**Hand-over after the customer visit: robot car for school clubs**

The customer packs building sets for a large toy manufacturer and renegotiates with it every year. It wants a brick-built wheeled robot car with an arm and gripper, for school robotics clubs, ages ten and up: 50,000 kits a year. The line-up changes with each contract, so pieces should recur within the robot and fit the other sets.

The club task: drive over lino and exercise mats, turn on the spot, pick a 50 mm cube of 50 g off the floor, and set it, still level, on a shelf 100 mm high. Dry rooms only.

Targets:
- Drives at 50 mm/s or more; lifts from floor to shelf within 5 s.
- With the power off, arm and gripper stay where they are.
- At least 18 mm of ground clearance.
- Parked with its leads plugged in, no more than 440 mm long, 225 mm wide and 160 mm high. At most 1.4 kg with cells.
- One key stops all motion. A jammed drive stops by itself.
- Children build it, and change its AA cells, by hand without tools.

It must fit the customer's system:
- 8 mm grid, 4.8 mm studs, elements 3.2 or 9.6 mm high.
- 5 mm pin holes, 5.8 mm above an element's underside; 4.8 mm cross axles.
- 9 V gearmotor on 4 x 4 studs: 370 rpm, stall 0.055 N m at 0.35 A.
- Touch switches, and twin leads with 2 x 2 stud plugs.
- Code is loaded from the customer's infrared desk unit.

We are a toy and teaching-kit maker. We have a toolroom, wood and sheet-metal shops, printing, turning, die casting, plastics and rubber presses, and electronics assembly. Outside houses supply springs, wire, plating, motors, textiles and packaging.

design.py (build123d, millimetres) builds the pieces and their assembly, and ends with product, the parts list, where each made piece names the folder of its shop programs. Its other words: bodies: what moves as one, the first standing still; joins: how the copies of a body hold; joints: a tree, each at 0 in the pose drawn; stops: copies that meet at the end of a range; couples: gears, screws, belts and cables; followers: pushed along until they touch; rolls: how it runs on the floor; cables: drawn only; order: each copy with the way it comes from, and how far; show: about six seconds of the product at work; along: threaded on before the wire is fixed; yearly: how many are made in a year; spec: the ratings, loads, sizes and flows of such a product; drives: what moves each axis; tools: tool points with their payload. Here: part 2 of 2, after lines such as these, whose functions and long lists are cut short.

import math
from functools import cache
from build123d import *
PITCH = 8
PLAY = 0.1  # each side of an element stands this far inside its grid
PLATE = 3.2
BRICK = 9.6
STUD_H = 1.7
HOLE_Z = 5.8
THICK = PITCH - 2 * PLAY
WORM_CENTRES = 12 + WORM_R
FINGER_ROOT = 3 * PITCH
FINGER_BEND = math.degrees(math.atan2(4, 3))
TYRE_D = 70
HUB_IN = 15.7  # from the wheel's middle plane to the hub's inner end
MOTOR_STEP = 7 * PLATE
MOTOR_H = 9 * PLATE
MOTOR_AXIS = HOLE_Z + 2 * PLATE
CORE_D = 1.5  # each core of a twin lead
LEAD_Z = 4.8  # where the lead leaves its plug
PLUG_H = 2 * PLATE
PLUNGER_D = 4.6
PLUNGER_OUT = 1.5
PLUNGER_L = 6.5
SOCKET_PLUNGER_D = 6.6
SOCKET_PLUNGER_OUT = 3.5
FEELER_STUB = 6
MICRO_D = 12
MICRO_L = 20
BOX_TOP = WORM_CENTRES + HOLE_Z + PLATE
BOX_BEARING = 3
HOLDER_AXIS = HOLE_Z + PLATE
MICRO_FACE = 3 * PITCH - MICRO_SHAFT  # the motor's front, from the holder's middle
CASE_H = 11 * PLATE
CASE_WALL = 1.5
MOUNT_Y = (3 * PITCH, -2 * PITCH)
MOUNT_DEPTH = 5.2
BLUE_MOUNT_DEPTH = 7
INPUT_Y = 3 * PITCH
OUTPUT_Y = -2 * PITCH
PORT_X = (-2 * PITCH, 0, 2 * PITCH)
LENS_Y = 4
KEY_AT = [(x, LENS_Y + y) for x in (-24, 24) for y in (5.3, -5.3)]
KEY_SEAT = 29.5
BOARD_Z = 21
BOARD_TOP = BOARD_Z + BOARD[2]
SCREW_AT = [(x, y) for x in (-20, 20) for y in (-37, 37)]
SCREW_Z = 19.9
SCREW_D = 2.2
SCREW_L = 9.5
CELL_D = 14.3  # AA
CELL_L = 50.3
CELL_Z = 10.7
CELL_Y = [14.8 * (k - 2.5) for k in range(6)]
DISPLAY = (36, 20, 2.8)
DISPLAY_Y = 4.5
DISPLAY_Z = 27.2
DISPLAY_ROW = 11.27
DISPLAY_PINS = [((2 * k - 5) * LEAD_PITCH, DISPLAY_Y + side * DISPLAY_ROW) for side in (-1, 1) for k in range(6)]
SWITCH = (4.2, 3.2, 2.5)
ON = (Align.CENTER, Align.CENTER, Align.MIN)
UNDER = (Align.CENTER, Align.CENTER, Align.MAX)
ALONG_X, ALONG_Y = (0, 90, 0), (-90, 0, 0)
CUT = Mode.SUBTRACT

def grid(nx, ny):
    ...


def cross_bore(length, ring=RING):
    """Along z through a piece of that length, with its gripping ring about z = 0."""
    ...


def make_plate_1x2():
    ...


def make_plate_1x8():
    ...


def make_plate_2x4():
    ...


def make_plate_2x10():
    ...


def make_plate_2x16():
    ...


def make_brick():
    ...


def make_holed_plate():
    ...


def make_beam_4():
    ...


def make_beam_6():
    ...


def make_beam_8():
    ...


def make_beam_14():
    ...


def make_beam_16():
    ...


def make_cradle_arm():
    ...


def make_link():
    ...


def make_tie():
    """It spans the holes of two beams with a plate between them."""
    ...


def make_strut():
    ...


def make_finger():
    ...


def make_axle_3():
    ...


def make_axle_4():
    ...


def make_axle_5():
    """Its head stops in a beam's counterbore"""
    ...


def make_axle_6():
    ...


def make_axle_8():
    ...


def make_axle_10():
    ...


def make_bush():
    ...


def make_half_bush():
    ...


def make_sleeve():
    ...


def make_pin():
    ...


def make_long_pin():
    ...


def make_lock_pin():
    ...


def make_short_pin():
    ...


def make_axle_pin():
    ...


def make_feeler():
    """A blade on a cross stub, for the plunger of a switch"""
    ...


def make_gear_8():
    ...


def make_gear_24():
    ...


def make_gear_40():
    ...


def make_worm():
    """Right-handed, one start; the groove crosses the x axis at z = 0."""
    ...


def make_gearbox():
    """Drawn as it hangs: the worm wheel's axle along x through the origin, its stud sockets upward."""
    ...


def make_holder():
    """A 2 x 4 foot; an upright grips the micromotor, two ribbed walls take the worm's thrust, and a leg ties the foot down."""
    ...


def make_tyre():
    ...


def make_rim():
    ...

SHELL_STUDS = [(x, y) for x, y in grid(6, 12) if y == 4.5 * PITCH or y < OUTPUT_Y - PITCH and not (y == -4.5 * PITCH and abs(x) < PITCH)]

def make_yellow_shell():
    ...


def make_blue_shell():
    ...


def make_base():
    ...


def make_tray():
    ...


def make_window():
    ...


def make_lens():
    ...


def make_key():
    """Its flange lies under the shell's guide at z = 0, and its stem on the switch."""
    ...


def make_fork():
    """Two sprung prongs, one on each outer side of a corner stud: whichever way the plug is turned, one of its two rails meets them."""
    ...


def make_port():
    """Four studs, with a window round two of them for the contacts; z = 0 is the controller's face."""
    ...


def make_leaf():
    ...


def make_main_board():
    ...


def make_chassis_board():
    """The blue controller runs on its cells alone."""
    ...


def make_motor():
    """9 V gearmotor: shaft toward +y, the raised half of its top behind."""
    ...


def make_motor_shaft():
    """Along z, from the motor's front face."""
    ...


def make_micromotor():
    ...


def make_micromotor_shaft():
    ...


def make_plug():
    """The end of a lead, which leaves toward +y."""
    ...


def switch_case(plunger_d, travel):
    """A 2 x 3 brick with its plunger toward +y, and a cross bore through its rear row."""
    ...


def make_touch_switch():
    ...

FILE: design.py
def make_socket_switch():
    return switch_case(SOCKET_PLUNGER_D, SOCKET_PLUNGER_OUT)


def make_plunger():
    """Along z, from the switch's grid face."""
    with BuildPart() as part:
        Cylinder(PLUNGER_D / 2, PLUNGER_L, align=UNDER)
        Cone(PLUNGER_D / 2, 0.3, PLUNGER_OUT, align=ON)
    return part.part


def make_socket_plunger():
    """Along z, from the switch's grid face; its cross bore takes an axle or a feeler."""
    with BuildPart() as part:
        with Locations((0, 0, SOCKET_PLUNGER_OUT)):
            Cylinder(SOCKET_PLUNGER_D / 2, PLUNGER_L + SOCKET_PLUNGER_OUT, align=UNDER)
        with Locations((0, 0, SOCKET_PLUNGER_OUT - FEELER_STUB / 2)):
            add(cross_bore(FEELER_STUB), mode=CUT)
    return part.part


def make_cell():
    with BuildPart() as part:
        Cylinder(CELL_D / 2, CELL_L - 1.2, align=ON)
        chamfer(part.edges().filter_by(GeomType.CIRCLE), 0.4)
        Cylinder(2.55, CELL_L, align=ON)
    return part.part


def make_screw():
    with BuildPart() as part:
        with BuildSketch(Plane.XZ):
            Polygon((0, -SCREW_L), (0.2, -SCREW_L), (SCREW_D / 2, 1.8 - SCREW_L), (SCREW_D / 2, 0), (2.1, 0), (2.1, 1.1), (1.4, 1.8), (0, 1.8), align=None)
        revolve(axis=Axis.Z)
        with BuildSketch(Plane.XY.offset(1.8)):
            Rectangle(2.2, 0.5)
            Rectangle(0.5, 2.2)
        extrude(amount=-1, mode=CUT)
    return part.part


def make_display():
    """Segment glass, carried by six clip-on pins along each long edge."""
    with BuildPart() as part:
        Box(*DISPLAY, align=ON)
        with Locations([(x, math.copysign(DISPLAY_ROW - 0.6, y - DISPLAY_Y), 0) for x, y in DISPLAY_PINS]):
            Box(0.6, 1.5, 1.3, align=ON)
        with Locations([(x, y - DISPLAY_Y, 0) for x, y in DISPLAY_PINS]):
            Box(0.6, 0.3, 7, align=UNDER)
    return part.part


def make_switch():
    with BuildPart() as part:
        Box(*SWITCH[:2], SWITCH[2] - 0.8, align=ON)
        Cylinder(1.2, SWITCH[2], align=ON)
    return part.part


# ---------------------------------------------------------------- where everything goes

AXLE_Z = TYRE_D / 2
GEAR_CENTRES = 24
WHEELBASE = 4 * GEAR_CENTRES
MIDDLE_Y = WHEELBASE / 2
RAIL_X = (4.5 * PITCH, 7.5 * PITCH)
POD_X = 6 * PITCH
FLANK_X = 8.5 * PITCH
WHEEL_X = FLANK_X + PITCH / 2 + PLAY + HUB_IN
RAIL_Z = AXLE_Z - HOLE_Z
FLOOR_Z = RAIL_Z - PLATE
FLOOR_Y = 14 * PITCH  # it leaves 8 mm ahead of the blue controller's base
MOTOR_Z = RAIL_Z + BRICK
MOTOR_Y = (-PITCH, 13 * PITCH)
DECK_BEAM_Z = MOTOR_Z + MOTOR_H
DECK_PLATE_Z = DECK_BEAM_Z + BRICK
SHOULDER_AT = (0, 15 * PITCH, DECK_PLATE_Z + PLATE + HOLE_Z)
TIE_Y = 7 * PITCH
FOREARM = 15 * PITCH
WRIST_STOP = (PITCH / 2, 1.5 * PITCH)  # the hole of the hand's 40-tooth gears that carries the stop
WRIST_RANGE = [-60, 35]
PALM = 5 * PITCH  # from the wrist to the fingers' axles
SHOULDER_POSE = -4
WRIST_POSE = 5
FINGER_POSE = {-1: 1, 1: 8.5}  # the worm meets its two gears half a tooth apart
CRADLE_FOOT = (0, -PITCH, DECK_BEAM_Z + HOLE_Z)
CRADLE_LOCK = 2 * PITCH
CRADLE_REACH, CRADLE_RISE = 4 * PITCH, 3 * PITCH
SIDES = {-1: "left", 1: "right"}
FLANK = ("rear wheel", "rear idler", "middle gear", "front idler", "front wheel")

TOWER = Pos(*SHOULDER_AT)
ARM = TOWER * Rot(SHOULDER_POSE, 0, 0)
HAND = ARM * Pos(0, FOREARM, 0) * Rot(WRIST_POSE, 0, 0)
CRADLE = Pos(*CRADLE_FOOT)
YELLOW = CRADLE * Pos(0, CASE_H - MOUNT_DEPTH - CRADLE_REACH, CRADLE_RISE + PITCH - MOUNT_Y[0]) * Rot(90, 0, 0)
BLUE = Pos(0, MIDDLE_Y, MOTOR_Z + BRICK + HOLE_Z + BLUE_MOUNT_DEPTH - CASE_H)

UP, DOWN, AHEAD, BEHIND = (0, 0, 1), (0, 0, -1), (0, 1, 0), (0, -1, 0)


def level(places, z):
    return [(x, y, z) for x, y in places]


def studded(nx, ny, height):
    return level(grid(nx, ny), height), level(grid(nx, ny), 0)


# Each element's studs and sockets: where the two meet, the elements are pressed together.
CLUTCH = {
    **{f"Beam 1x{n}": studded(1, n, BRICK) for n in (4, 6, 8, 14, 16)},
    "Brick": studded(1, 1, BRICK),
    "Plate 1x2": studded(1, 2, PLATE),
    "Plate 1x8": studded(8, 1, PLATE),
    "Plate 2x4": studded(4, 2, PLATE),
    "Plate 2x10": studded(10, 2, PLATE),
    "Grey plate 2x10": studded(10, 2, PLATE),
    "Plate 2x16": studded(16, 2, PLATE),
    "Holed plate 2x8": studded(8, 2, PLATE),
    "Plug": studded(2, 2, PLUG_H),
    "Touch switch": studded(2, 3, BRICK),
    "Socket switch": studded(2, 3, BRICK),
    "Gearmotor": ([(x, y, MOTOR_H if y < 0 else MOTOR_STEP) for x, y in grid(4, 4)], level(grid(4, 4), 0)),
    "Gearbox": ([], level(grid(2, 4), BOX_TOP)),
    "Controller base": ([], level(grid(6, 12), 0)),
    "Micromotor holder": ([], level(grid(2, 4), 0)),
    "Blue shell": (level(SHELL_STUDS, CASE_H), []),
    "Input port": (level(grid(2, 2), 0), []),
    "Output port": (level(grid(2, 2), 0), []),
}
places, where, bodies, joins = {}, {}, {"frame": []}, []


def point(place, x, y, z):
    return (place * Pos(x, y, z)).position


def heading(place, way):
    return point(place, *way) - place.position


def numbers(vector):
    return [round(v, 4) for v in vector]


def on_x(x, y, z, turned=0, side=1):
    """Lays a piece's z axis along x, toward that side, and turns it about x."""
    return Pos(x, y, z) * Rot(turned, 0, 0) * Rot(0, 90 * side, 0)


def on_y(x, y, z, turned=0):
    return Pos(x, y, z) * Rot(0, turned, 0) * Rot(*ALONG_Y)


def flat(x, y, z, turned=0):
    return Pos(x, y, z) * Rot(0, 0, turned)


class Group:
    """Building steps, in the coordinates of one link."""

    def __init__(self, name, frame=Pos(), body="frame"):
        self.name, self.frame, self.body, self.steps = name, frame, body, []

    def copy(self, piece, place, body=None, **joined):
        places.setdefault(piece, []).append(self.frame * place)
        name = f"{piece}-{len(places[piece])}"
        where[name] = self.frame * place
        bodies.setdefault(body or self.body, []).append(name)
        joins.extend([name, other, how] for how, others in joined.items() for other in others)
        return name

    def step(self, names, way, travel, **more):
        self.steps.append({"put": names, "from": numbers(heading(self.frame, way)), "travel": travel, **more} if self.steps else {"put": names})

    def put(self, piece, place, way=UP, travel=20, body=None, **joined):
        name = self.copy(piece, place, body, **joined)
        self.step([name], way, travel)
        return name

    def put_all(self, piece, spots, way=UP, travel=20, **joined):
        names = [self.copy(piece, place, **joined) for place in spots]
        self.step(names, way, travel)
        return names

    def aside(self, name, body=None):
        return Group(name, self.frame, body or self.body)

    def fit(self, group, way=UP, travel=40):
        self.steps.append({"group": group.name, "steps": group.steps})
        self.steps.append({"put": ["@" + group.name], "from": numbers(heading(self.frame, way)), "travel": travel})


def controller(colour, circuit, frame):
    """Ports, keys and the board with its contacts go into the top shell; the tray is screwed over them; cells and base follow."""
    case = Group(f"{colour} controller", frame)
    card = case.aside(f"{colour} board")
    pcb = card.put(circuit, Pos(0, 0, BOARD_Z))
    card.put("Display", Pos(0, DISPLAY_Y, DISPLAY_Z), solder=[pcb])
    card.put_all("Port contact", [flat(x, y, CASE_H, turned) for y in (INPUT_Y, OUTPUT_Y) for x in PORT_X for turned in (0, 180)], solder=[pcb])
    card.put_all("Key switch", [Pos(x, y, BOARD_TOP) for x, y in KEY_AT], solder=[pcb])
    card.put_all("Cell contact", [flat(0, y, 0, turned) for y in CELL_Y for turned in (0, 180)], DOWN, solder=[pcb])
    shell = case.put(f"{colour.capitalize()} shell", Pos())
    for kind, y in (("Input port", INPUT_Y), ("Output port", OUTPUT_Y)):
        for x in PORT_X:
            case.put(kind, Pos(x, y, CASE_H), DOWN)
    case.put("Lens", Pos(0, LENS_Y, CASE_H - CASE_WALL), DOWN)
    case.step([case.copy(key, Pos(x, y, KEY_SEAT)) for key, (x, y) in zip(("View key", "Power key", "Program key", "Run key"), KEY_AT)], DOWN, 20)
    case.put("Infrared window", Pos(), DOWN)
    case.fit(card, DOWN)
    tray = case.put("Cell tray", Pos(), DOWN)
    case.put_all("Screw", [Pos(x, y, SCREW_Z) * Rot(180, 0, 0) for x, y in SCREW_AT], DOWN, 25)
    case.put_all("AA cell", [on_x(-(-1) ** k * CELL_L / 2, y, CELL_Z, side=(-1) ** k) for k, y in enumerate(CELL_Y)], DOWN)
    case.put("Controller base", Pos(), DOWN, snap=[tray])
    return case, shell


def gearmotor(group, x, y, z, facing, turned, body, spindle=None):
    """A gearmotor with a sleeve on its shaft; facing 1 is forward. Where the worm's axle is in already, the sleeve
    goes on that first, and is slid along it while the motor is pressed down."""
    unit = group.aside(f"{body} motor {facing}")
    place, nose = flat(x, y, z, 90 - 90 * facing), y + facing * 2 * PITCH
    case = unit.copy("Gearmotor", place)
    shaft = unit.copy("Gearmotor shaft", on_y(x, nose - facing * PLAY, z + MOTOR_AXIS, turned) * Rot(90 - 90 * facing, 0, 0), body)
    sleeve = unit.copy("Sleeve", on_y(x, nose + facing * PITCH, z + MOTOR_AXIS, turned), body, press=[shaft, spindle] if spindle else [shaft])
    if spindle:
        group.step([sleeve], (0, -facing, 0), 20)
        group.step([case, shaft], UP, 20, aside={sleeve: numbers(heading(group.frame, (0, facing * THICK, 0)))})
    else:
        unit.step([case, shaft], UP, 0)
        unit.step([sleeve], (0, facing, 0), 20)
        group.fit(unit)
    return [case, shaft], sleeve


def touch_switch(group, case, plunger, place, body):
    pair = [group.copy(case, place), group.copy(plunger, place * on_y(0, 1.5 * PITCH, HOLE_Z), body)]
    group.step(pair, UP, 20)
    return pair


def worm_angle(wheel):
    """How a worm over its wheel stands, so that its groove takes the wheel's top tooth."""
    return 90 + 24 * wheel


def worm_line(group, x, y, z, turned, body, motor_y, studs):
    """A gearmotor behind the gearbox at (x, y, z); the worm is held in the box while its axle is pushed through into the sleeve."""
    motor, sleeve = gearmotor(group, x, motor_y, z + BRICK - HOLE_Z, 1, turned, body)
    worm = group.put("Worm", on_y(x, y, z + WORM_CENTRES, turned), DOWN, 30, body)
    spindle = group.put(f"Axle {studs}", on_y(x, motor_y + (3 + studs / 2) * PITCH, z + WORM_CENTRES, turned), AHEAD, studs * PITCH + 20, body, press=[worm, sleeve])
    return motor, worm, spindle


def worm_stage(group, joint, pivot, pose, beams, beam_y, motor_y, studs):
    """Two beams with gearmotor, worm gearbox and pinions: the 120:1 drive of the joint at y = pivot."""
    y, pinion = pivot - GEAR_CENTRES, 180 / 8 - 5 * pose
    fast, slow, turned = f"{joint} worm", f"{joint} pinions", worm_angle(pinion)
    box, rails = group.put("Gearbox", Pos(0, y, 0)), []
    for s in SIDES:
        pegs = group.put_all("Short pin", [on_x(s * PITCH, y + k * PITCH, 0, side=s) for k in (-1, 1)], (s, 0, 0), press=[box])
        rails.append(group.put(beams, Pos(s * 1.5 * PITCH, beam_y, -HOLE_Z), (s, 0, 0), snap=pegs))
    motor, worm, _ = worm_line(group, 0, y, 0, turned, fast, motor_y, studs)
    wheel = group.put("Gear 24", on_x(0, y, 0, pinion), DOWN, 30, slow)
    shaft = group.put("Axle 6", on_x(0, y, 0, pinion), (1, 0, 0), 50, slow, press=[wheel])
    pinions = [group.put("Gear 8", on_x(s * 2.5 * PITCH, y, 0, pinion), (s, 0, 0), body=slow, press=[shaft]) for s in SIDES]
    plug = group.put("Plug", Pos(0, motor_y + PITCH, BRICK - HOLE_Z + MOTOR_STEP) * Rot(0, 0, 90 if joint == "shoulder" else -90))
    return dict(box=box, worm=worm, wheel=wheel, pinions=pinions, motor=motor, rails=rails, plug=plug, y=y)


def cheek(group, side, beam_y, way, **joined):
    """An outer beam with its 40-tooth gear, fixed by two axle pins either side of the joint."""
    unit = group.aside(f"{group.name} {SIDES[side]} cheek")
    rail = unit.put("Beam 1x8", Pos(side * 3.5 * PITCH, beam_y, -HOLE_Z), **joined)
    pegs = unit.put_all("Axle pin", [on_x(side * 3 * PITCH, y, 0, side=side) for y in (-PITCH, PITCH)], (-side, 0, 0), snap=[rail])
    wheel = unit.put("Gear 40", on_x(side * 2.5 * PITCH, 0, 0), (-side, 0, 0), press=pegs)
    group.fit(unit, way)
    return rail, wheel


def stack(group, x, y, z, *turns):
    """Plugs one on another; each turn says where that one's lead leaves."""
    return [group.put("Plug", flat(x, y, z + k * PLUG_H, turned)) for k, turned in enumerate(turns)]


def wheel_pod(s, side):
    """A worm gearbox pinned between two rails, five gears on the flank, two gearmotors, two wheels, and the foot of the inner wall."""
    pod, inward, outward = Group(f"{side} pod"), (-s, 0, 0), (s, 0, 0)
    names, fast, turned = [f"{side} {part}" for part in FLANK], f"{side} worm", worm_angle(0)
    station = lambda k, x: on_x(s * x, k * GEAR_CENTRES, AXLE_Z, k % 2 * 180 / 24)
    headed = lambda k: on_x(s * 6.5 * PITCH, k * GEAR_CENTRES, AXLE_Z, k % 2 * 180 / 24, s)
    box, shafts = pod.put("Black gearbox", Pos(s * POD_X, MIDDLE_Y, AXLE_Z)), {}
    pegs = {way: pod.put_all("Short pin", [on_x(s * POD_X + way * PITCH, MIDDLE_Y + y, AXLE_Z, side=way) for y in (-PITCH, PITCH)], (way, 0, 0), press=[box]) for way in SIDES}
    pod.put("Beam 1x16", Pos(s * RAIL_X[0], MIDDLE_Y, RAIL_Z), inward, snap=pegs[-s])
    for k in (0, 4):
        stub = pod.aside(f"{names[k]} axle", names[k])
        shafts[k] = stub.put("Axle 8", station(k, 8 * PITCH))
        stub.put("Bush", station(k, RAIL_X[1] - PITCH), inward, 30, press=[shafts[k]])
        pod.fit(stub, outward)
    pod.put("Beam 1x16", Pos(s * RAIL_X[1], MIDDLE_Y, RAIL_Z), outward, 45, snap=pegs[s])
    rear_motor, worm, spindle = worm_line(pod, s * POD_X, MIDDLE_Y, AXLE_Z, turned, fast, MOTOR_Y[0], 8)
    gearmotor(pod, s * POD_X, MOTOR_Y[1], MOTOR_Z, -1, turned, fast, spindle)
    wheel = pod.put("Dark gear 24", station(2, POD_X), DOWN, 30, names[2])
    for k in (2, 1, 3):
        shafts[k] = pod.put("Axle 5", headed(k), inward, 45, names[k], press=[wheel] if k == 2 else [])
    gears = [pod.put("Gear 24", station(k, FLANK_X), outward, 40, name, press=[shafts[k]]) for k, name in enumerate(names)]
    steps = [y + facing * PITCH for facing, y in zip((1, -1), MOTOR_Y)]
    plugs = pod.put_all("Plug", [flat(s * POD_X, y, MOTOR_Z + MOTOR_STEP, way) for y, way in zip(steps, (180, 0))])
    for k in (0, 1):
        pod.put_all("Plate 1x2", [Pos(s * RAIL_X[0], y, MOTOR_Z + MOTOR_STEP + k * PLATE) for y in steps])
    pod.put("Beam 1x8", Pos(s * RAIL_X[0], MIDDLE_Y, MOTOR_Z))
    tyres = []
    for k in (0, 4):
        unit, place = pod.aside(names[k], names[k]), on_x(s * WHEEL_X, k * GEAR_CENTRES, AXLE_Z, side=s)
        rim = unit.put("Rim", place, press=[shafts[k]])
        tyres.append(unit.put("Tyre", place, outward, 35, press=[rim]))
        pod.fit(unit, outward)
    robot.fit(pod)
    return dict(worm=worm, wheel=wheel, gears=gears, motor=rear_motor, plugs=plugs, tyres=tyres)


# Chassis: two pods, tied by a floor plate
robot = Group("robot")
robot.put("Plate 2x16", Pos(0, FLOOR_Y, FLOOR_Z))
pods = {s: wheel_pod(s, side) for s, side in SIDES.items()}

# The blue controller drives the wheels. It hangs on four pins between the walls, so that its base pulls off from below; the deck bridges it
blue, shell = controller("blue", "Chassis board", BLUE)
blue.put("Plate 2x4", Pos(0, 0, -PLATE), DOWN)  # a pull for the base
blue.frame = Pos(0, MIDDLE_Y, MOTOR_Z + BRICK)
for s in SIDES:
    pegs = blue.put_all("Pin", [on_x(s * 4 * PITCH, y, HOLE_Z) for y in MOUNT_Y], (s, 0, 0), snap=[shell])
    blue.put("Beam 1x8", Pos(s * RAIL_X[0], 0, 0), (s, 0, 0), snap=pegs)
robot.fit(blue, UP, 60)
robot.put_all("Beam 1x8", [Pos(s * RAIL_X[0], MIDDLE_Y, MOTOR_Z + 2 * BRICK) for s in SIDES])
BLUE_TOP = BLUE.position.Z + CASE_H
blue_outputs = {s: stack(robot, s * PORT_X[2], MIDDLE_Y + OUTPUT_Y, BLUE_TOP, 0, 180) for s in SIDES}
blue_inputs = stack(robot, PORT_X[1], MIDDLE_Y + INPUT_Y, BLUE_TOP, 90, -90, 90)
for k in (0, 1):  # the tower's beams bear on these
    robot.put_all("Brick", [BLUE * Pos(s * 1.5 * PITCH, 4.5 * PITCH, CASE_H + k * BRICK) for s in SIDES])
deck_beams = dict(zip(SIDES, robot.put_all("Beam 1x16", [Pos(s * RAIL_X[0], MIDDLE_Y - PITCH, DECK_BEAM_Z) for s in SIDES])))
for k, piece in enumerate(("Plate 2x10", "Grey plate 2x10")):
    robot.put(piece, Pos(0, (2 * k + 1) * PITCH, DECK_PLATE_Z))
arm_switch = touch_switch(robot, "Touch switch", "Plunger", flat(-5.5 * PITCH, MOTOR_Y[1] + PITCH, DECK_BEAM_Z, -90), "arm switch")
arm_switch_plug, = stack(robot, -5 * PITCH, MOTOR_Y[1] + PITCH, DECK_PLATE_Z, 180)

# Tower: two ties and an axle lock it to the deck beams
tower = Group("tower", TOWER)
shoulder = worm_stage(tower, "shoulder", 0, SHOULDER_POSE, "Beam 1x16", -7 * PITCH, -13 * PITCH, 10)
tower_plugs = stack(tower, 2 * PITCH, -5 * PITCH, BRICK - HOLE_Z, 180, 0)
ties, tie_y = [], TIE_Y - SHOULDER_AT[1]
for s, rail in zip(SIDES, shoulder["rails"]):
    peg = tower.put("Short pin", on_x(s * 2 * PITCH, tie_y, 0, side=-s), (s, 0, 0), snap=[rail])
    ties.append(tower.put("Tie", on_x(s * 2.25 * PITCH, tie_y, -BRICK - PLATE, side=-1), (s, 0, 0), press=[peg]))
robot.fit(tower)
robot.put("Axle 10", on_x(0, TIE_Y, DECK_BEAM_Z + HOLE_Z), (1, 0, 0), 90, press=ties)

# Forearm
arm = Group("arm", ARM, "arm")
wrist = worm_stage(arm, "wrist", FOREARM, WRIST_POSE, "Beam 1x14", 9 * PITCH, 5 * PITCH, 6)
arm.put("Plate 2x4", Pos(0, 8 * PITCH, -HOLE_Z - PLATE), DOWN)
arm_cheeks = []
for s, rail in zip(SIDES, wrist["rails"]):
    pegs = arm.put_all("Long pin", [on_x(s * 2 * PITCH, k * PITCH, 0, side=s) for k in (4, 5)], (s, 0, 0), snap=[rail])
    arm.put("Beam 1x4", Pos(s * 2.5 * PITCH, 5 * PITCH, -HOLE_Z), (s, 0, 0), press=pegs)
    arm_cheeks.append(cheek(arm, s, 2 * PITCH, (s, 0, 0), snap=pegs))
arm_plugs = stack(arm, 3 * PITCH, 4 * PITCH, BRICK - HOLE_Z, 180, 0)
hand_switch_plug = arm.put("Plug", Pos(0, wrist["y"] - PITCH, BOX_TOP + PLUG_H) * Rot(180, 0, 0))
upturned = Pos(0, wrist["y"] - 1.5 * PITCH, BOX_TOP + PLUG_H + BRICK) * Rot(0, 180, 0)
hand_switch = touch_switch(arm, "Socket switch", "Socket plunger", upturned, "hand switch")
feeler = arm.put("Feeler", upturned * on_y(0, 1.5 * PITCH + SOCKET_PLUNGER_OUT, HOLE_Z), AHEAD, body="hand switch", press=[hand_switch[1]])
robot.fit(arm, AHEAD)
robot.put("Axle 8", ARM * on_x(0, 0, 0), (1, 0, 0), 70, "arm", press=[wheel for _, wheel in arm_cheeks])

# Hand: the fingers lie between two layers of plates, their gears and the worm above
hand = Group("hand", HAND, "hand")
PALM_TOP = BRICK - HOLE_Z + PLATE
hand.put("Beam 1x6", flat(0, PALM - 1.5 * PITCH, -HOLE_Z, 90))
hand.put("Plate 1x8", Pos(0, PALM - 1.5 * PITCH, -HOLE_Z - PLATE), DOWN)
for s in SIDES:
    hand.put("Plate 1x2", Pos(s * PITCH / 2, PALM - PITCH, -HOLE_Z - 2 * PLATE), DOWN)
hand.put("Holed plate 2x8", Pos(0, PALM, -HOLE_Z - PLATE))
yoke = hand.aside("hand yoke")  # two bushes on an axle between its gears stop against the wrist's gearbox
stop_axle = yoke.put("Axle 6", on_x(0, *WRIST_STOP))
buffers = [yoke.put("Bush", on_x(s * PITCH / 2, *WRIST_STOP), (s, 0, 0), 30, press=[stop_axle]) for s in SIDES]
hand_cheeks = [cheek(yoke, s, PITCH, (s, 0, 0)) for s in SIDES]
joins.extend([stop_axle, wheel, "press"] for _, wheel in hand_cheeks)
hand.fit(yoke)
finger_turn = {s: 90 - FINGER_BEND - FINGER_POSE[s] for s in SIDES}
finger_at = lambda s, z: Pos(s * WORM_CENTRES, PALM, z) * Rot(0, 90 - 90 * s, 0) * Rot(0, 0, finger_turn[s])
fingers, finger_axles = {}, {}
for s, side in SIDES.items():
    digit = hand.aside(f"{side} finger", f"{side} finger")
    fingers[s] = digit.put("Finger", finger_at(s, STUD_H - HOLE_Z + THICK / 2 + 0.05))
    finger_axles[s] = digit.put("Axle 4", finger_at(s, PALM_TOP), UP, 30, press=[fingers[s]])
    hand.fit(digit)
hand.put("Plate 1x8", Pos(0, PALM - 1.5 * PITCH, PALM_TOP - PLATE))
hand.put("Holed plate 2x8", Pos(0, PALM, PALM_TOP - PLATE), UP, 30)
grip, turned, GRIP_Z = hand.aside("finger drive"), 24 * finger_turn[1], PALM_TOP + HOLDER_AXIS
holder = grip.put("Micromotor holder", Pos(0, PALM - PITCH, PALM_TOP))
MICRO_Y = PALM - PITCH + MICRO_FACE
finger_worm = grip.put("Worm", on_y(0, PALM, GRIP_Z, turned), body="finger worm")
micromotor = [grip.copy("Micromotor", on_y(0, MICRO_Y, GRIP_Z), press=[holder]), grip.copy("Micromotor shaft", on_y(0, MICRO_Y, GRIP_Z, turned), "finger worm", press=[finger_worm])]
grip.step(micromotor, BEHIND, 45)
grip.put("Half bush", on_y(0, PALM + PITCH + BOX_BEARING + PITCH / 4 + 2 * PLAY, GRIP_Z, turned), AHEAD, body="finger worm", press=[micromotor[1]])
hand.fit(grip)
hand.put("Axle 3", on_y(0, PALM - 1.5 * PITCH, 0), BEHIND, 30, press=[holder])  # through the holder's leg and the cross beam
finger_gears = {s: hand.put("Gear 24", finger_at(s, GRIP_Z), body=f"{side} finger", press=[finger_axles[s]]) for s, side in SIDES.items()}
robot.fit(hand, numbers(heading(ARM, AHEAD)))
robot.put("Axle 8", HAND * on_x(0, 0, 0), (1, 0, 0), 70, "hand", press=[wheel for _, wheel in hand_cheeks])

# The yellow controller drives the arm; it hangs in a 3-4-5 triangle of arms, struts and links on each side.
# Links and struts pull off their pins by hand when its cells are changed.
yellow, shell = controller("yellow", "Main board", YELLOW)
yellow_input = yellow.put("Plug", flat(PORT_X[0], INPUT_Y, CASE_H, 90))
yellow_outputs = [yellow.put("Plug", flat(x, OUTPUT_Y, CASE_H, turned)) for x, turned in zip(PORT_X, (90, 0, 180))]
yellow.frame, strut_pins = CRADLE, {}
for s in SIDES:
    pegs = yellow.put_all("Pin", [on_x(s * 4 * PITCH, -CRADLE_REACH, z) for z in (-PITCH, CRADLE_RISE + PITCH)], (s, 0, 0), snap=[shell])
    inner = yellow.put("Dark cradle arm", on_x(s * 4.25 * PITCH, -CRADLE_REACH, -PITCH, side=-1), (s, 0, 0), press=pegs)
    outer = yellow.put("Grey cradle arm", on_x(s * 4.75 * PITCH, -CRADLE_REACH, -PITCH, side=-1), (s, 0, 0), snap=pegs)
    strut_pins[s] = yellow.put("Pin", on_x(s * 5 * PITCH, -CRADLE_REACH, CRADLE_RISE), (s, 0, 0), snap=[inner], press=[outer])
robot.fit(yellow, BEHIND)
for s, side in SIDES.items():
    foot, lock = (robot.put(peg, CRADLE * on_x(s * 5 * PITCH, y, 0, side=s), (s, 0, 0), snap=[deck_beams[s]]) for peg, y in (("Long pin", 0), ("Lock pin", CRADLE_LOCK)))
    robot.put("Strut", CRADLE * on_x(s * 5.5 * PITCH, 0, 0, math.degrees(math.atan2(CRADLE_REACH, CRADLE_RISE)), -1), (s, 0, 0), press=[foot], snap=[strut_pins[s]])
    stay = Group(f"{side} link", CRADLE)
    shaft = stay.put("Axle 3", on_x(s * 5.5 * PITCH, -CRADLE_REACH, 0))
    stay.put("Half bush", on_x(s * 5.75 * PITCH, -CRADLE_REACH, 0), (s, 0, 0), press=[shaft])
    stay.put("Link", on_x(s * 6.25 * PITCH, -CRADLE_REACH, 0, -90, -1), (s, 0, 0), press=[shaft, foot], snap=[lock])
    robot.fit(stay, (s, 0, 0), 25)


def clutches():
    spots = lambda name, k: {tuple(round(v, 1) for v in point(where[name], *p) + Vector(0.013, 0.013, 0.013)) for p in CLUTCH[name.rpartition("-")[0]][k]}
    names = [name for name in where if name.rpartition("-")[0] in CLUTCH]
    tops, bottoms = ({name: spots(name, k) for name in names} for k in (0, 1))
    return [[a, b, "press"] for a in names for b in names if a != b and tops[a] & bottoms[b]]


def copies(piece, shape):
    return [place * shape for place in places[piece]]


def hinge(name, on, frame, at, axis, body=None, **more):
    return {"name": name, "type": "hinge", "on": on, "moves": body or name, "at": numbers(point(frame, *at)), "axis": numbers(heading(frame, axis)), **more}


def plunger_slide(name, on, pair, travel):
    return {"name": name, "type": "slide", "on": on, "moves": name, "at": numbers(where[pair[1]].position), "axis": numbers(heading(where[pair[1]], DOWN)), "range": [0, travel]}


def couple(follows, drive, ratio, follower, driver):
    return {"follows": follows, "drive": drive, "ratio": ratio, "between": [follower, driver]}


def outlet(plug, out):
    """Where a lead leaves (out = 1) or enters (-1) its plug: body, point, heading, and the way across its two cores."""
    body = next(name for name, members in bodies.items() if plug in members)
    return body, point(where[plug], 0, PITCH - PLAY, LEAD_Z), heading(where[plug], (0, out, 0)), heading(where[plug], (1, 0, 0))


def via(body, *spots):
    return [(body, Vector(spot)) for spot in spots]


def lead(first, route, last):
    """The two cores of a twin lead, side by side all the way."""
    start, end = outlet(first, 1), outlet(last, -1) if last in where else last
    spots = [start[1], *(spot for _, spot in route), end[1]]
    ways = [start[2], *(((b - a).normalized() + (c - b).normalized()).normalized() for a, b, c in zip(spots, spots[1:], spots[2:])), end[2]]
    across = [start[3]]
    for way in ways[1:]:
        across.append((across[-1] - way * across[-1].dot(way)).normalized())
    twist = math.atan(ways[-1].cross(across[-1]).dot(end[3]) / (across[-1].dot(end[3]) or 1e-9))
    turns = [twist * min(max(k - 2, 0) / (len(ways) - 5), 1) for k in range(len(ways))]
    across = [a * math.cos(t) + way.cross(a) * math.sin(t) for a, way, t in zip(across, ways, turns)]
    on = [start[0], *(body for body, _ in route), end[0]]
    return [{"d": CORE_D, "finish": "black rubber", "through": [[body, numbers(spot + a * side * CORE_D / 2), numbers(way)] for body, spot, way, a in zip(on, spots, ways, across)]} for side in SIDES]


# Rails, in each controller: cells, 6 x AA, 9 V, or the yellow one's 9 V DC adapter socket, each through a diode, then a 1.5 A resettable fuse;
#   motor rail, 9 V, 1.5 A, behind a transistor, which the processor measures; logic, 3.3 V, 100 mA, from a regulator on the motor rail.
#   In the blue controller a step-up converter behind that transistor holds the motor rail at 9 V, 0.5 A; from cells at 1.2 V it takes about 0.8 A.
#   The yellow controller's bridges work down to 4.5 V: at its 3 x 0.2 + 0.1 = 0.7 A, 1.05 V a cell is enough.
# The stop: the yellow controller's red key toggles a flip-flop that switches its motor rail, with no processor between.
#   The blue rail is on only while yellow input 1 feeds the lead between the two, so that this key, or a pulled lead, cuts all drives.
#   The blue controller starts its program when its rail comes on; its own keys and display serve on the bench.
# Each output is a bridge on the motor rail that limits its current and reports it to the processor, which stops a stalled drive.
#   yellow A: shoulder motor, 0.2 A, one lead.         yellow B: wrist motor, 0.2 A, two leads stacked on the tower.
#   yellow C: finger motor, 0.2 A, two leads stacked on the forearm; the current tells when the fingers have closed or opened.
#   blue A, blue C: the two left and the two right wheel motors, 0.2 A a side, two leads stacked on each output.
#     The two motors of a side face each other, so their plugs are turned to opposite polarity.
#   yellow 1, 10 k to 3.3 V: arm switch (10 k, 1.65 V) and hand switch (22 k, 2.3 V), which home shoulder and wrist.
#     Their leads and the yellow one's are stacked on blue 2, ground to ground.
# There are no brakes and no encoders: the worms hold their loads.
micromotor_terminals = ("hand", point(HAND, MICRO_D / 2, MICRO_Y - MICRO_L + 3, GRIP_Z), heading(HAND, (-1, 0, 0)), heading(HAND, AHEAD))
cables = [
    *lead(yellow_outputs[0], via("frame", (-37, -50, 68), (-45, -50, 76), (-51, -47, 88), (-55, -38, 102), (-48, -18, 112), (-38, -5, 115), (-28, 10, 119), (-19, 22, 118)), shoulder["plug"]),
    *lead(yellow_outputs[1], via("frame", (4, -51, 88), (6, -55, 113), (3, -46, 135), (1, -22, 141), (-1, 18, 134), (-1, 44, 128), (4, 55, 118), (10, 55, 105), (15, 61, 96.5)), tower_plugs[0]),
    *lead(tower_plugs[1], via("frame", (20, 97, 106), (32, 107, 112), (44, 123, 114)) + via("arm", (48, 168, 116), (36, 175, 119), (21, 173, 116)), wrist["plug"]),
    *lead(yellow_outputs[2], via("frame", (18, -51, 48), (26, -50, 43), (36, -47, 47), (43, -40, 57), (41, -31, 68), (36, -27, 79), (36, -17, 85), (31, 0, 89), (28, 20, 89), (30, 45, 89), (28, 62, 94), (28, 85, 101), (29, 112, 102)) + via("arm", (29, 130, 98)), arm_plugs[0]),
    *lead(arm_plugs[1], via("arm", (25, 172, 97.5), (29, 186, 99), (38, 209, 101)) + via("hand", (45, 234, 104), (36, 244, 104), (23, 245, 104), (15, 250, 97)), micromotor_terminals),
    *lead(yellow_input, via("frame", (-36, -49, 103), (-55, -44, 100), (-73, -26, 103), (-76, 4, 104), (-56, 38, 102), (-30, 53, 98), (-12, 53, 94.5), (14, 52, 94.5), (25, 58, 90), (26, 67, 81), (19, 72, 74)), blue_inputs[1]),
    *lead(arm_switch_plug, via("frame", (-41, 92, 82), (-43, 76, 82), (-40, 65, 82), (-33, 61, 82), (-25, 65, 80.5), (-18, 71, 78.6)), blue_inputs[2]),
    *lead(hand_switch_plug, via("arm", (-4, 191, 110), (-10, 179, 118), (-11, 160, 123), (-11, 142, 124)) + via("frame", (-16, 98, 112), (-21, 84, 98), (-25, 78, 84), (-23, 74, 73), (-15, 72, 67.5)), blue_inputs[0]),
]
for s in SIDES:
    rear = [(48, -14, 66), (48, -19, 66), (48, -24.5, 66), (49.5, -31, 66.5), (56, -34.5, 71), (60, -28, 78), (55, -16, 81), (50, -4, 83), (42, 5, 85), (32, 8, 86), (26, 2, 86), (23, -5.5, 82.5), (20, -6, 76), (17, 1, 72.5), (16, 12, 72.4)]
    front = [(48, 110, 66), (48, 118, 66), (47.5, 123, 66), (41, 131, 65), (30, 128, 60), (23, 114, 59), (21, 99, 64), (20, 86, 65.5), (19, 72, 64.5), (16, 54, 66)]
    for plug, route, socket in zip(pods[s]["plugs"], (rear, front), blue_outputs[s][::-1]):
        cables += lead(plug, via("frame", *[(s * x, y, z) for x, y, z in route]), socket)

ACROSS = (1, 0, 0)
joints, couples = [], []
for s, side in SIDES.items():
    pod, names = pods[s], [f"{side} {part}" for part in FLANK]
    joints += [hinge(name, "frame", Pos(), (s * FLANK_X, k * GEAR_CENTRES, AXLE_Z), ACROSS) for k, name in enumerate(names)]
    joints.append(hinge(f"{side} worm", "frame", Pos(), (s * POD_X, MIDDLE_Y, AXLE_Z + WORM_CENTRES), AHEAD))
    couples += [couple(names[k + 1], names[k], -1, pod["gears"][k + 1], pod["gears"][k]) for k in range(4)]
    couples.append(couple(f"{side} worm", names[2], 24, pod["worm"], pod["wheel"]))
for name, on, frame, stage, body, cheeks, span in (("shoulder", "frame", TOWER, shoulder, "arm", arm_cheeks, [-15, 60]), ("wrist", "arm", ARM, wrist, "hand", hand_cheeks, WRIST_RANGE)):
    joints += [
        hinge(name, on, frame, (0, stage["y"] + GEAR_CENTRES, 0), ACROSS, body, range=span),
        hinge(f"{name} pinions", on, frame, (0, stage["y"], 0), ACROSS),
        hinge(f"{name} worm", on, frame, (0, stage["y"], WORM_CENTRES), AHEAD),
    ]
    couples += [couple(f"{name} pinions", name, -5, stage["pinions"][0], cheeks[0][1]), couple(f"{name} worm", f"{name} pinions", 24, stage["worm"], stage["wheel"])]
joints += [
    hinge("grip", "hand", HAND, (WORM_CENTRES, PALM, 0), UP, "right finger", range=[0, 34]),
    hinge("finger worm", "hand", HAND, (0, PALM, GRIP_Z), AHEAD),
    hinge("left finger", "hand", HAND, (-WORM_CENTRES, PALM, 0), UP),
    plunger_slide("arm switch", "frame", arm_switch, PLUNGER_OUT),
    plunger_slide("hand switch", "arm", hand_switch, SOCKET_PLUNGER_OUT),
]
couples += [couple("finger worm", "grip", 24, finger_worm, finger_gears[1]), couple("left finger", "finger worm", -1 / 24, finger_gears[-1], finger_worm)]

BLACK, GREY, DARK = "#17181a plastic", "#a9aaa2 plastic", "#5a5b58 plastic"
POM = "acetal (POM)"


def made(folder, material, finish, **more):
    return {"folder": folder, "material": material, "finish": finish, **more}


def bought(name, material, finish, grams):
    return {"bought": name, "material": material, "finish": finish, "grams": grams}


GEARMOTOR = "geared DC motor 9 V 3 W, 370 rpm, stall 0.055 N m at 0.35 A, with thermistor"
MICROMOTOR = "micro metal-geared DC motor 9 V 2.7 W, 100:1, 120 rpm, stall 0.07 N m at 0.3 A"
TOUCH = "touch switch 5 V 10 mA in a 2 x 3 stud case, 10 k when closed, sprung plunger"
SOCKET_TOUCH = "touch switch 5 V 10 mA in a 2 x 3 stud case, 22 k when closed, sprung plunger with a cross bore"
PIECES = {
    **{f"Beam 1x{n}": made(f"beam_{n}", "ABS", BLACK) for n in (4, 6, 8, 14, 16)},
    "Brick": made("brick", "ABS", BLACK),
    "Plate 1x2": made("plate_1x2", "ABS", BLACK),
    "Plate 1x8": made("plate_1x8", "ABS", GREY),
    "Plate 2x4": made("plate_2x4", "ABS", BLACK),
    "Plate 2x10": made("plate_2x10", "ABS", BLACK),
    "Grey plate 2x10": made("plate_2x10", "ABS", GREY),
    "Plate 2x16": made("plate_2x16", "ABS", BLACK),
    "Holed plate 2x8": made("holed_plate", "ABS", GREY),
    "Dark cradle arm": made("cradle_arm", "ABS", "#38393a plastic"),
    "Grey cradle arm": made("cradle_arm", "ABS", GREY),
    "Link": made("link", "ABS", BLACK),
    "Tie": made("tie", "ABS", BLACK),
    "Strut": made("strut", "ABS", BLACK),
    "Finger": made("finger", "ABS", BLACK),
    **{f"Axle {n}": made(f"axle_{n}", POM, BLACK) for n in (3, 4, 5, 6, 8, 10)},
    "Bush": made("bush", POM, BLACK),
    "Half bush": made("half_bush", POM, BLACK),
    "Sleeve": made("sleeve", "ABS", GREY),
    "Pin": made("pin", POM, BLACK),
    "Long pin": made("long_pin", POM, BLACK),
    "Lock pin": made("lock_pin", POM, BLACK),
    "Short pin": made("short_pin", POM, DARK),
    "Axle pin": made("axle_pin", POM, GREY),
    "Feeler": made("feeler", POM, GREY),
    "Gear 8": made("gear_8", POM, GREY),
    "Gear 24": made("gear_24", POM, GREY),
    "Dark gear 24": made("gear_24", POM, "#38393a plastic"),
    "Gear 40": made("gear_40", POM, GREY),
    "Worm": made("worm", "PA6", BLACK),
    "Gearbox": made("gearbox", "ABS", GREY),
    "Black gearbox": made("gearbox", "ABS", BLACK),
    "Micromotor holder": made("holder", "ABS", GREY),
    "Rim": made("rim", "ABS", "#9fa2a5 plastic"),
    "Tyre": made("tyre", "rubber NR", "black rubber"),
    "Yellow shell": made("yellow_shell", "ABS", "#f2bf3c plastic"),
    "Blue shell": made("blue_shell", "ABS", "#17509e plastic"),
    "Controller base": made("base", "ABS", DARK),
    "Cell tray": made("tray", "ABS", DARK),
    "Infrared window": made("window", "PC", "#0d0b10 plastic"),
    "Lens": made("lens", "PC", "clear"),

    "View key": made("key", "silicone", "black rubber"),
    "Power key": made("key", "silicone", "#c8303a rubber"),
    "Program key": made("key", "silicone", "#a9aaa2 rubber"),
    "Run key": made("key", "silicone", "#1c6b48 rubber"),
    "Input port": made("port", "ABS", "#47484a plastic"),
    "Output port": made("port", "ABS", BLACK),
    "Port contact": made("port_contact", "phosphor bronze", "nickel", flexible=True),
    "Cell contact": made("cell_contact", "stainless spring steel 301", "nickel", flexible=True),
    "Main board": made("main_board", "FR4", "green"),
    "Chassis board": made("chassis_board", "FR4", "green"),
    "Gearmotor": bought(GEARMOTOR, "ABS", GREY, 40),
    "Gearmotor shaft": bought(GEARMOTOR, POM, BLACK, 2),
    "Micromotor": bought(MICROMOTOR, "steel DC01", "zinc steel", 9.5),
    "Micromotor shaft": bought(MICROMOTOR, POM, BLACK, 0.5),
    "Plug": bought("2 x 2 stud plug of a 9 V twin lead, 1 A, with a contact rail on two opposite walls", "ABS", BLACK, 1.8),
    "Touch switch": bought(TOUCH, "ABS", GREY, 3.2),
    "Plunger": bought(TOUCH, "ABS", DARK, 0.2),
    "Socket switch": bought(SOCKET_TOUCH, "ABS", GREY, 3.2),
    "Socket plunger": bought(SOCKET_TOUCH, "ABS", DARK, 0.2),
    "Key switch": bought("tact switch 4.2 x 3.2 x 2.5, surface mount, 16 V 50 mA", "PA6", "black plastic", 0.1),
    "Display": bought("segment LCD glass 4 digits, 3 V, two rows of 6 pins at 5.08, 36 x 20", "glass", "#55505c plastic", 5),
    "AA cell": {"bought": "CELL AA", "grams": 23},
    "Screw": {"bought": "TAPPING 2.2x9.5"},
}

if __name__ == "__main__":
    plate_2x10, cradle_arm, gear_24, gearbox, key, port = make_plate_2x10(), make_cradle_arm(), make_gear_24(), make_gearbox(), make_key(), make_port()
    assembly = Compound(children=[
        *copies("Beam 1x4", make_beam_4()),  # Beam 1x4
        *copies("Beam 1x6", make_beam_6()),  # Beam 1x6
        *copies("Beam 1x8", make_beam_8()),  # Beam 1x8
        *copies("Beam 1x14", make_beam_14()),  # Beam 1x14
        *copies("Beam 1x16", make_beam_16()),  # Beam 1x16
        *copies("Plate 1x2", make_plate_1x2()),  # Plate 1x2
        *copies("Plate 1x8", make_plate_1x8()),  # Plate 1x8
        *copies("Plate 2x4", make_plate_2x4()),  # Plate 2x4
        *copies("Plate 2x16", make_plate_2x16()),  # Plate 2x16
        *copies("Brick", make_brick()),  # Brick
        *copies("Plate 2x10", plate_2x10),  # Plate 2x10
        *copies("Grey plate 2x10", plate_2x10),  # Grey plate 2x10
        *copies("Holed plate 2x8", make_holed_plate()),  # Holed plate 2x8
        *copies("Dark cradle arm", cradle_arm),  # Dark cradle arm
        *copies("Grey cradle arm", cradle_arm),  # Grey cradle arm
        *copies("Link", make_link()),  # Link
        *copies("Tie", make_tie()),  # Tie
        *copies("Strut", make_strut()),  # Strut
        *copies("Finger", make_finger()),  # Finger
        *copies("Axle 3", make_axle_3()),  # Axle 3
        *copies("Axle 4", make_axle_4()),  # Axle 4
        *copies("Axle 5", make_axle_5()),  # Axle 5
        *copies("Axle 6", make_axle_6()),  # Axle 6
        *copies("Axle 8", make_axle_8()),  # Axle 8
        *copies("Axle 10", make_axle_10()),  # Axle 10
        *copies("Bush", make_bush()),  # Bush
        *copies("Half bush", make_half_bush()),  # Half bush
        *copies("Sleeve", make_sleeve()),  # Sleeve
        *copies("Pin", make_pin()),  # Pin
        *copies("Long pin", make_long_pin()),  # Long pin
        *copies("Lock pin", make_lock_pin()),  # Lock pin
        *copies("Short pin", make_short_pin()),  # Short pin
        *copies("Axle pin", make_axle_pin()),  # Axle pin
        *copies("Feeler", make_feeler()),  # Feeler
        *copies("Gear 8", make_gear_8()),  # Gear 8
        *copies("Gear 24", gear_24),  # Gear 24
        *copies("Dark gear 24", gear_24),  # Dark gear 24
        *copies("Gear 40", make_gear_40()),  # Gear 40
        *copies("Worm", make_worm()),  # Worm
        *copies("Gearbox", gearbox),  # Gearbox
        *copies("Black gearbox", gearbox),  # Black gearbox
        *copies("Micromotor holder", make_holder()),  # Micromotor holder
        *copies("Rim", make_rim()),  # Rim
        *copies("Tyre", make_tyre()),  # Tyre
        *copies("Yellow shell", make_yellow_shell()),  # Yellow shell
        *copies("Blue shell", make_blue_shell()),  # Blue shell
        *copies("Controller base", make_base()),  # Controller base
        *copies("Cell tray", make_tray()),  # Cell tray
        *copies("Infrared window", make_window()),  # Infrared window
        *copies("Lens", make_lens()),  # Lens
        *copies("View key", key),  # View key
        *copies("Power key", key),  # Power key
        *copies("Program key", key),  # Program key
        *copies("Run key", key),  # Run key
        *copies("Input port", port),  # Input port
        *copies("Output port", port),  # Output port
        *copies("Port contact", make_fork()),  # Port contact
        *copies("Cell contact", make_leaf()),  # Cell contact
        *copies("Main board", make_main_board()),  # Main board
        *copies("Chassis board", make_chassis_board()),  # Chassis board
        *copies("Gearmotor", make_motor()),  # Gearmotor
        *copies("Gearmotor shaft", make_motor_shaft()),  # Gearmotor shaft
        *copies("Micromotor", make_micromotor()),  # Micromotor
        *copies("Micromotor shaft", make_micromotor_shaft()),  # Micromotor shaft
        *copies("Plug", make_plug()),  # Plug
        *copies("Touch switch", make_touch_switch()),  # Touch switch
        *copies("Plunger", make_plunger()),  # Plunger
        *copies("Socket switch", make_socket_switch()),  # Socket switch
        *copies("Socket plunger", make_socket_plunger()),  # Socket plunger
        *copies("Key switch", make_switch()),  # Key switch
        *copies("Display", make_display()),  # Display
        *copies("AA cell", make_cell()),  # AA cell
        *copies("Screw", make_screw()),  # Screw
    ])

product = {
    "name": "Brick-built wheeled robot with arm and gripper",
    "yearly": 50000,
    "pieces": PIECES,
    "bodies": bodies,
    "joins": joins + clutches(),
    "joints": joints,
    "couples": couples,
    "stops": [{"joint": "wrist", "at": WRIST_RANGE[1], "between": [buffers[0], wrist["box"]]}],
    "followers": [
        {"joint": "arm switch", "between": [arm_switch[1], arm_cheeks[0][0]], "toward": -1},
        {"joint": "hand switch", "between": [feeler, holder], "toward": -1},
    ],
    "rolls": {"along": [0, 1, 0], "wheels": [[f"{side} {FLANK[k]}", tyre] for s, side in SIDES.items() for k, tyre in zip((0, 4), pods[s]["tyres"])]},
    "drives": [
        # a worm with its thrust face passes a quarter of the torque, the finger worm a third; each peak is at the bridge's current limit, except for shoulder and wrist, which could reach 0.94 there
        # two motors a side share 0.2 A on one worm, 24:1; "by" names the rear one
        *[{"joint": f"{side} rear wheel", "by": pods[s]["motor"], "rated": 0.19, "peak": 0.19, "speed": 92} for s, side in SIDES.items()],
        {"joint": "shoulder", "by": shoulder["motor"], "rated": 0.5, "peak": 0.75, "speed": 18},
        {"joint": "wrist", "by": wrist["motor"], "rated": 0.5, "peak": 0.75, "speed": 18},
        {"joint": "grip", "by": micromotor, "rated": 0.18, "peak": 0.37, "speed": 30},  # for both fingers: 1.9 N each at the tool point, rated
    ],
    "tools": [{"on": fingers[1], "at": numbers(point(HAND, 0, PALM + FINGER_ROOT + 3 * PITCH, 0)), "payload_kg": 0.05}],  # midway between the fingers, which share the load
    "cables": cables,
    "order": robot.steps,
    "show": [
        {"move": {"roll": 80, "shoulder": -12, "wrist": 8}, "seconds": 1.6},
        {"move": {"grip": 30}, "seconds": 1.2},
        {"move": {"shoulder": 45, "wrist": -45}, "seconds": 2},
        {"move": {"roll": 0}, "seconds": 1.2},
        {"move": {"shoulder": 0, "wrist": 0, "grip": 0}, "seconds": 1.5},
    ],
    "spec": {"grams": 1200, "volts": 9, "size": [204, 390, 130]},
}
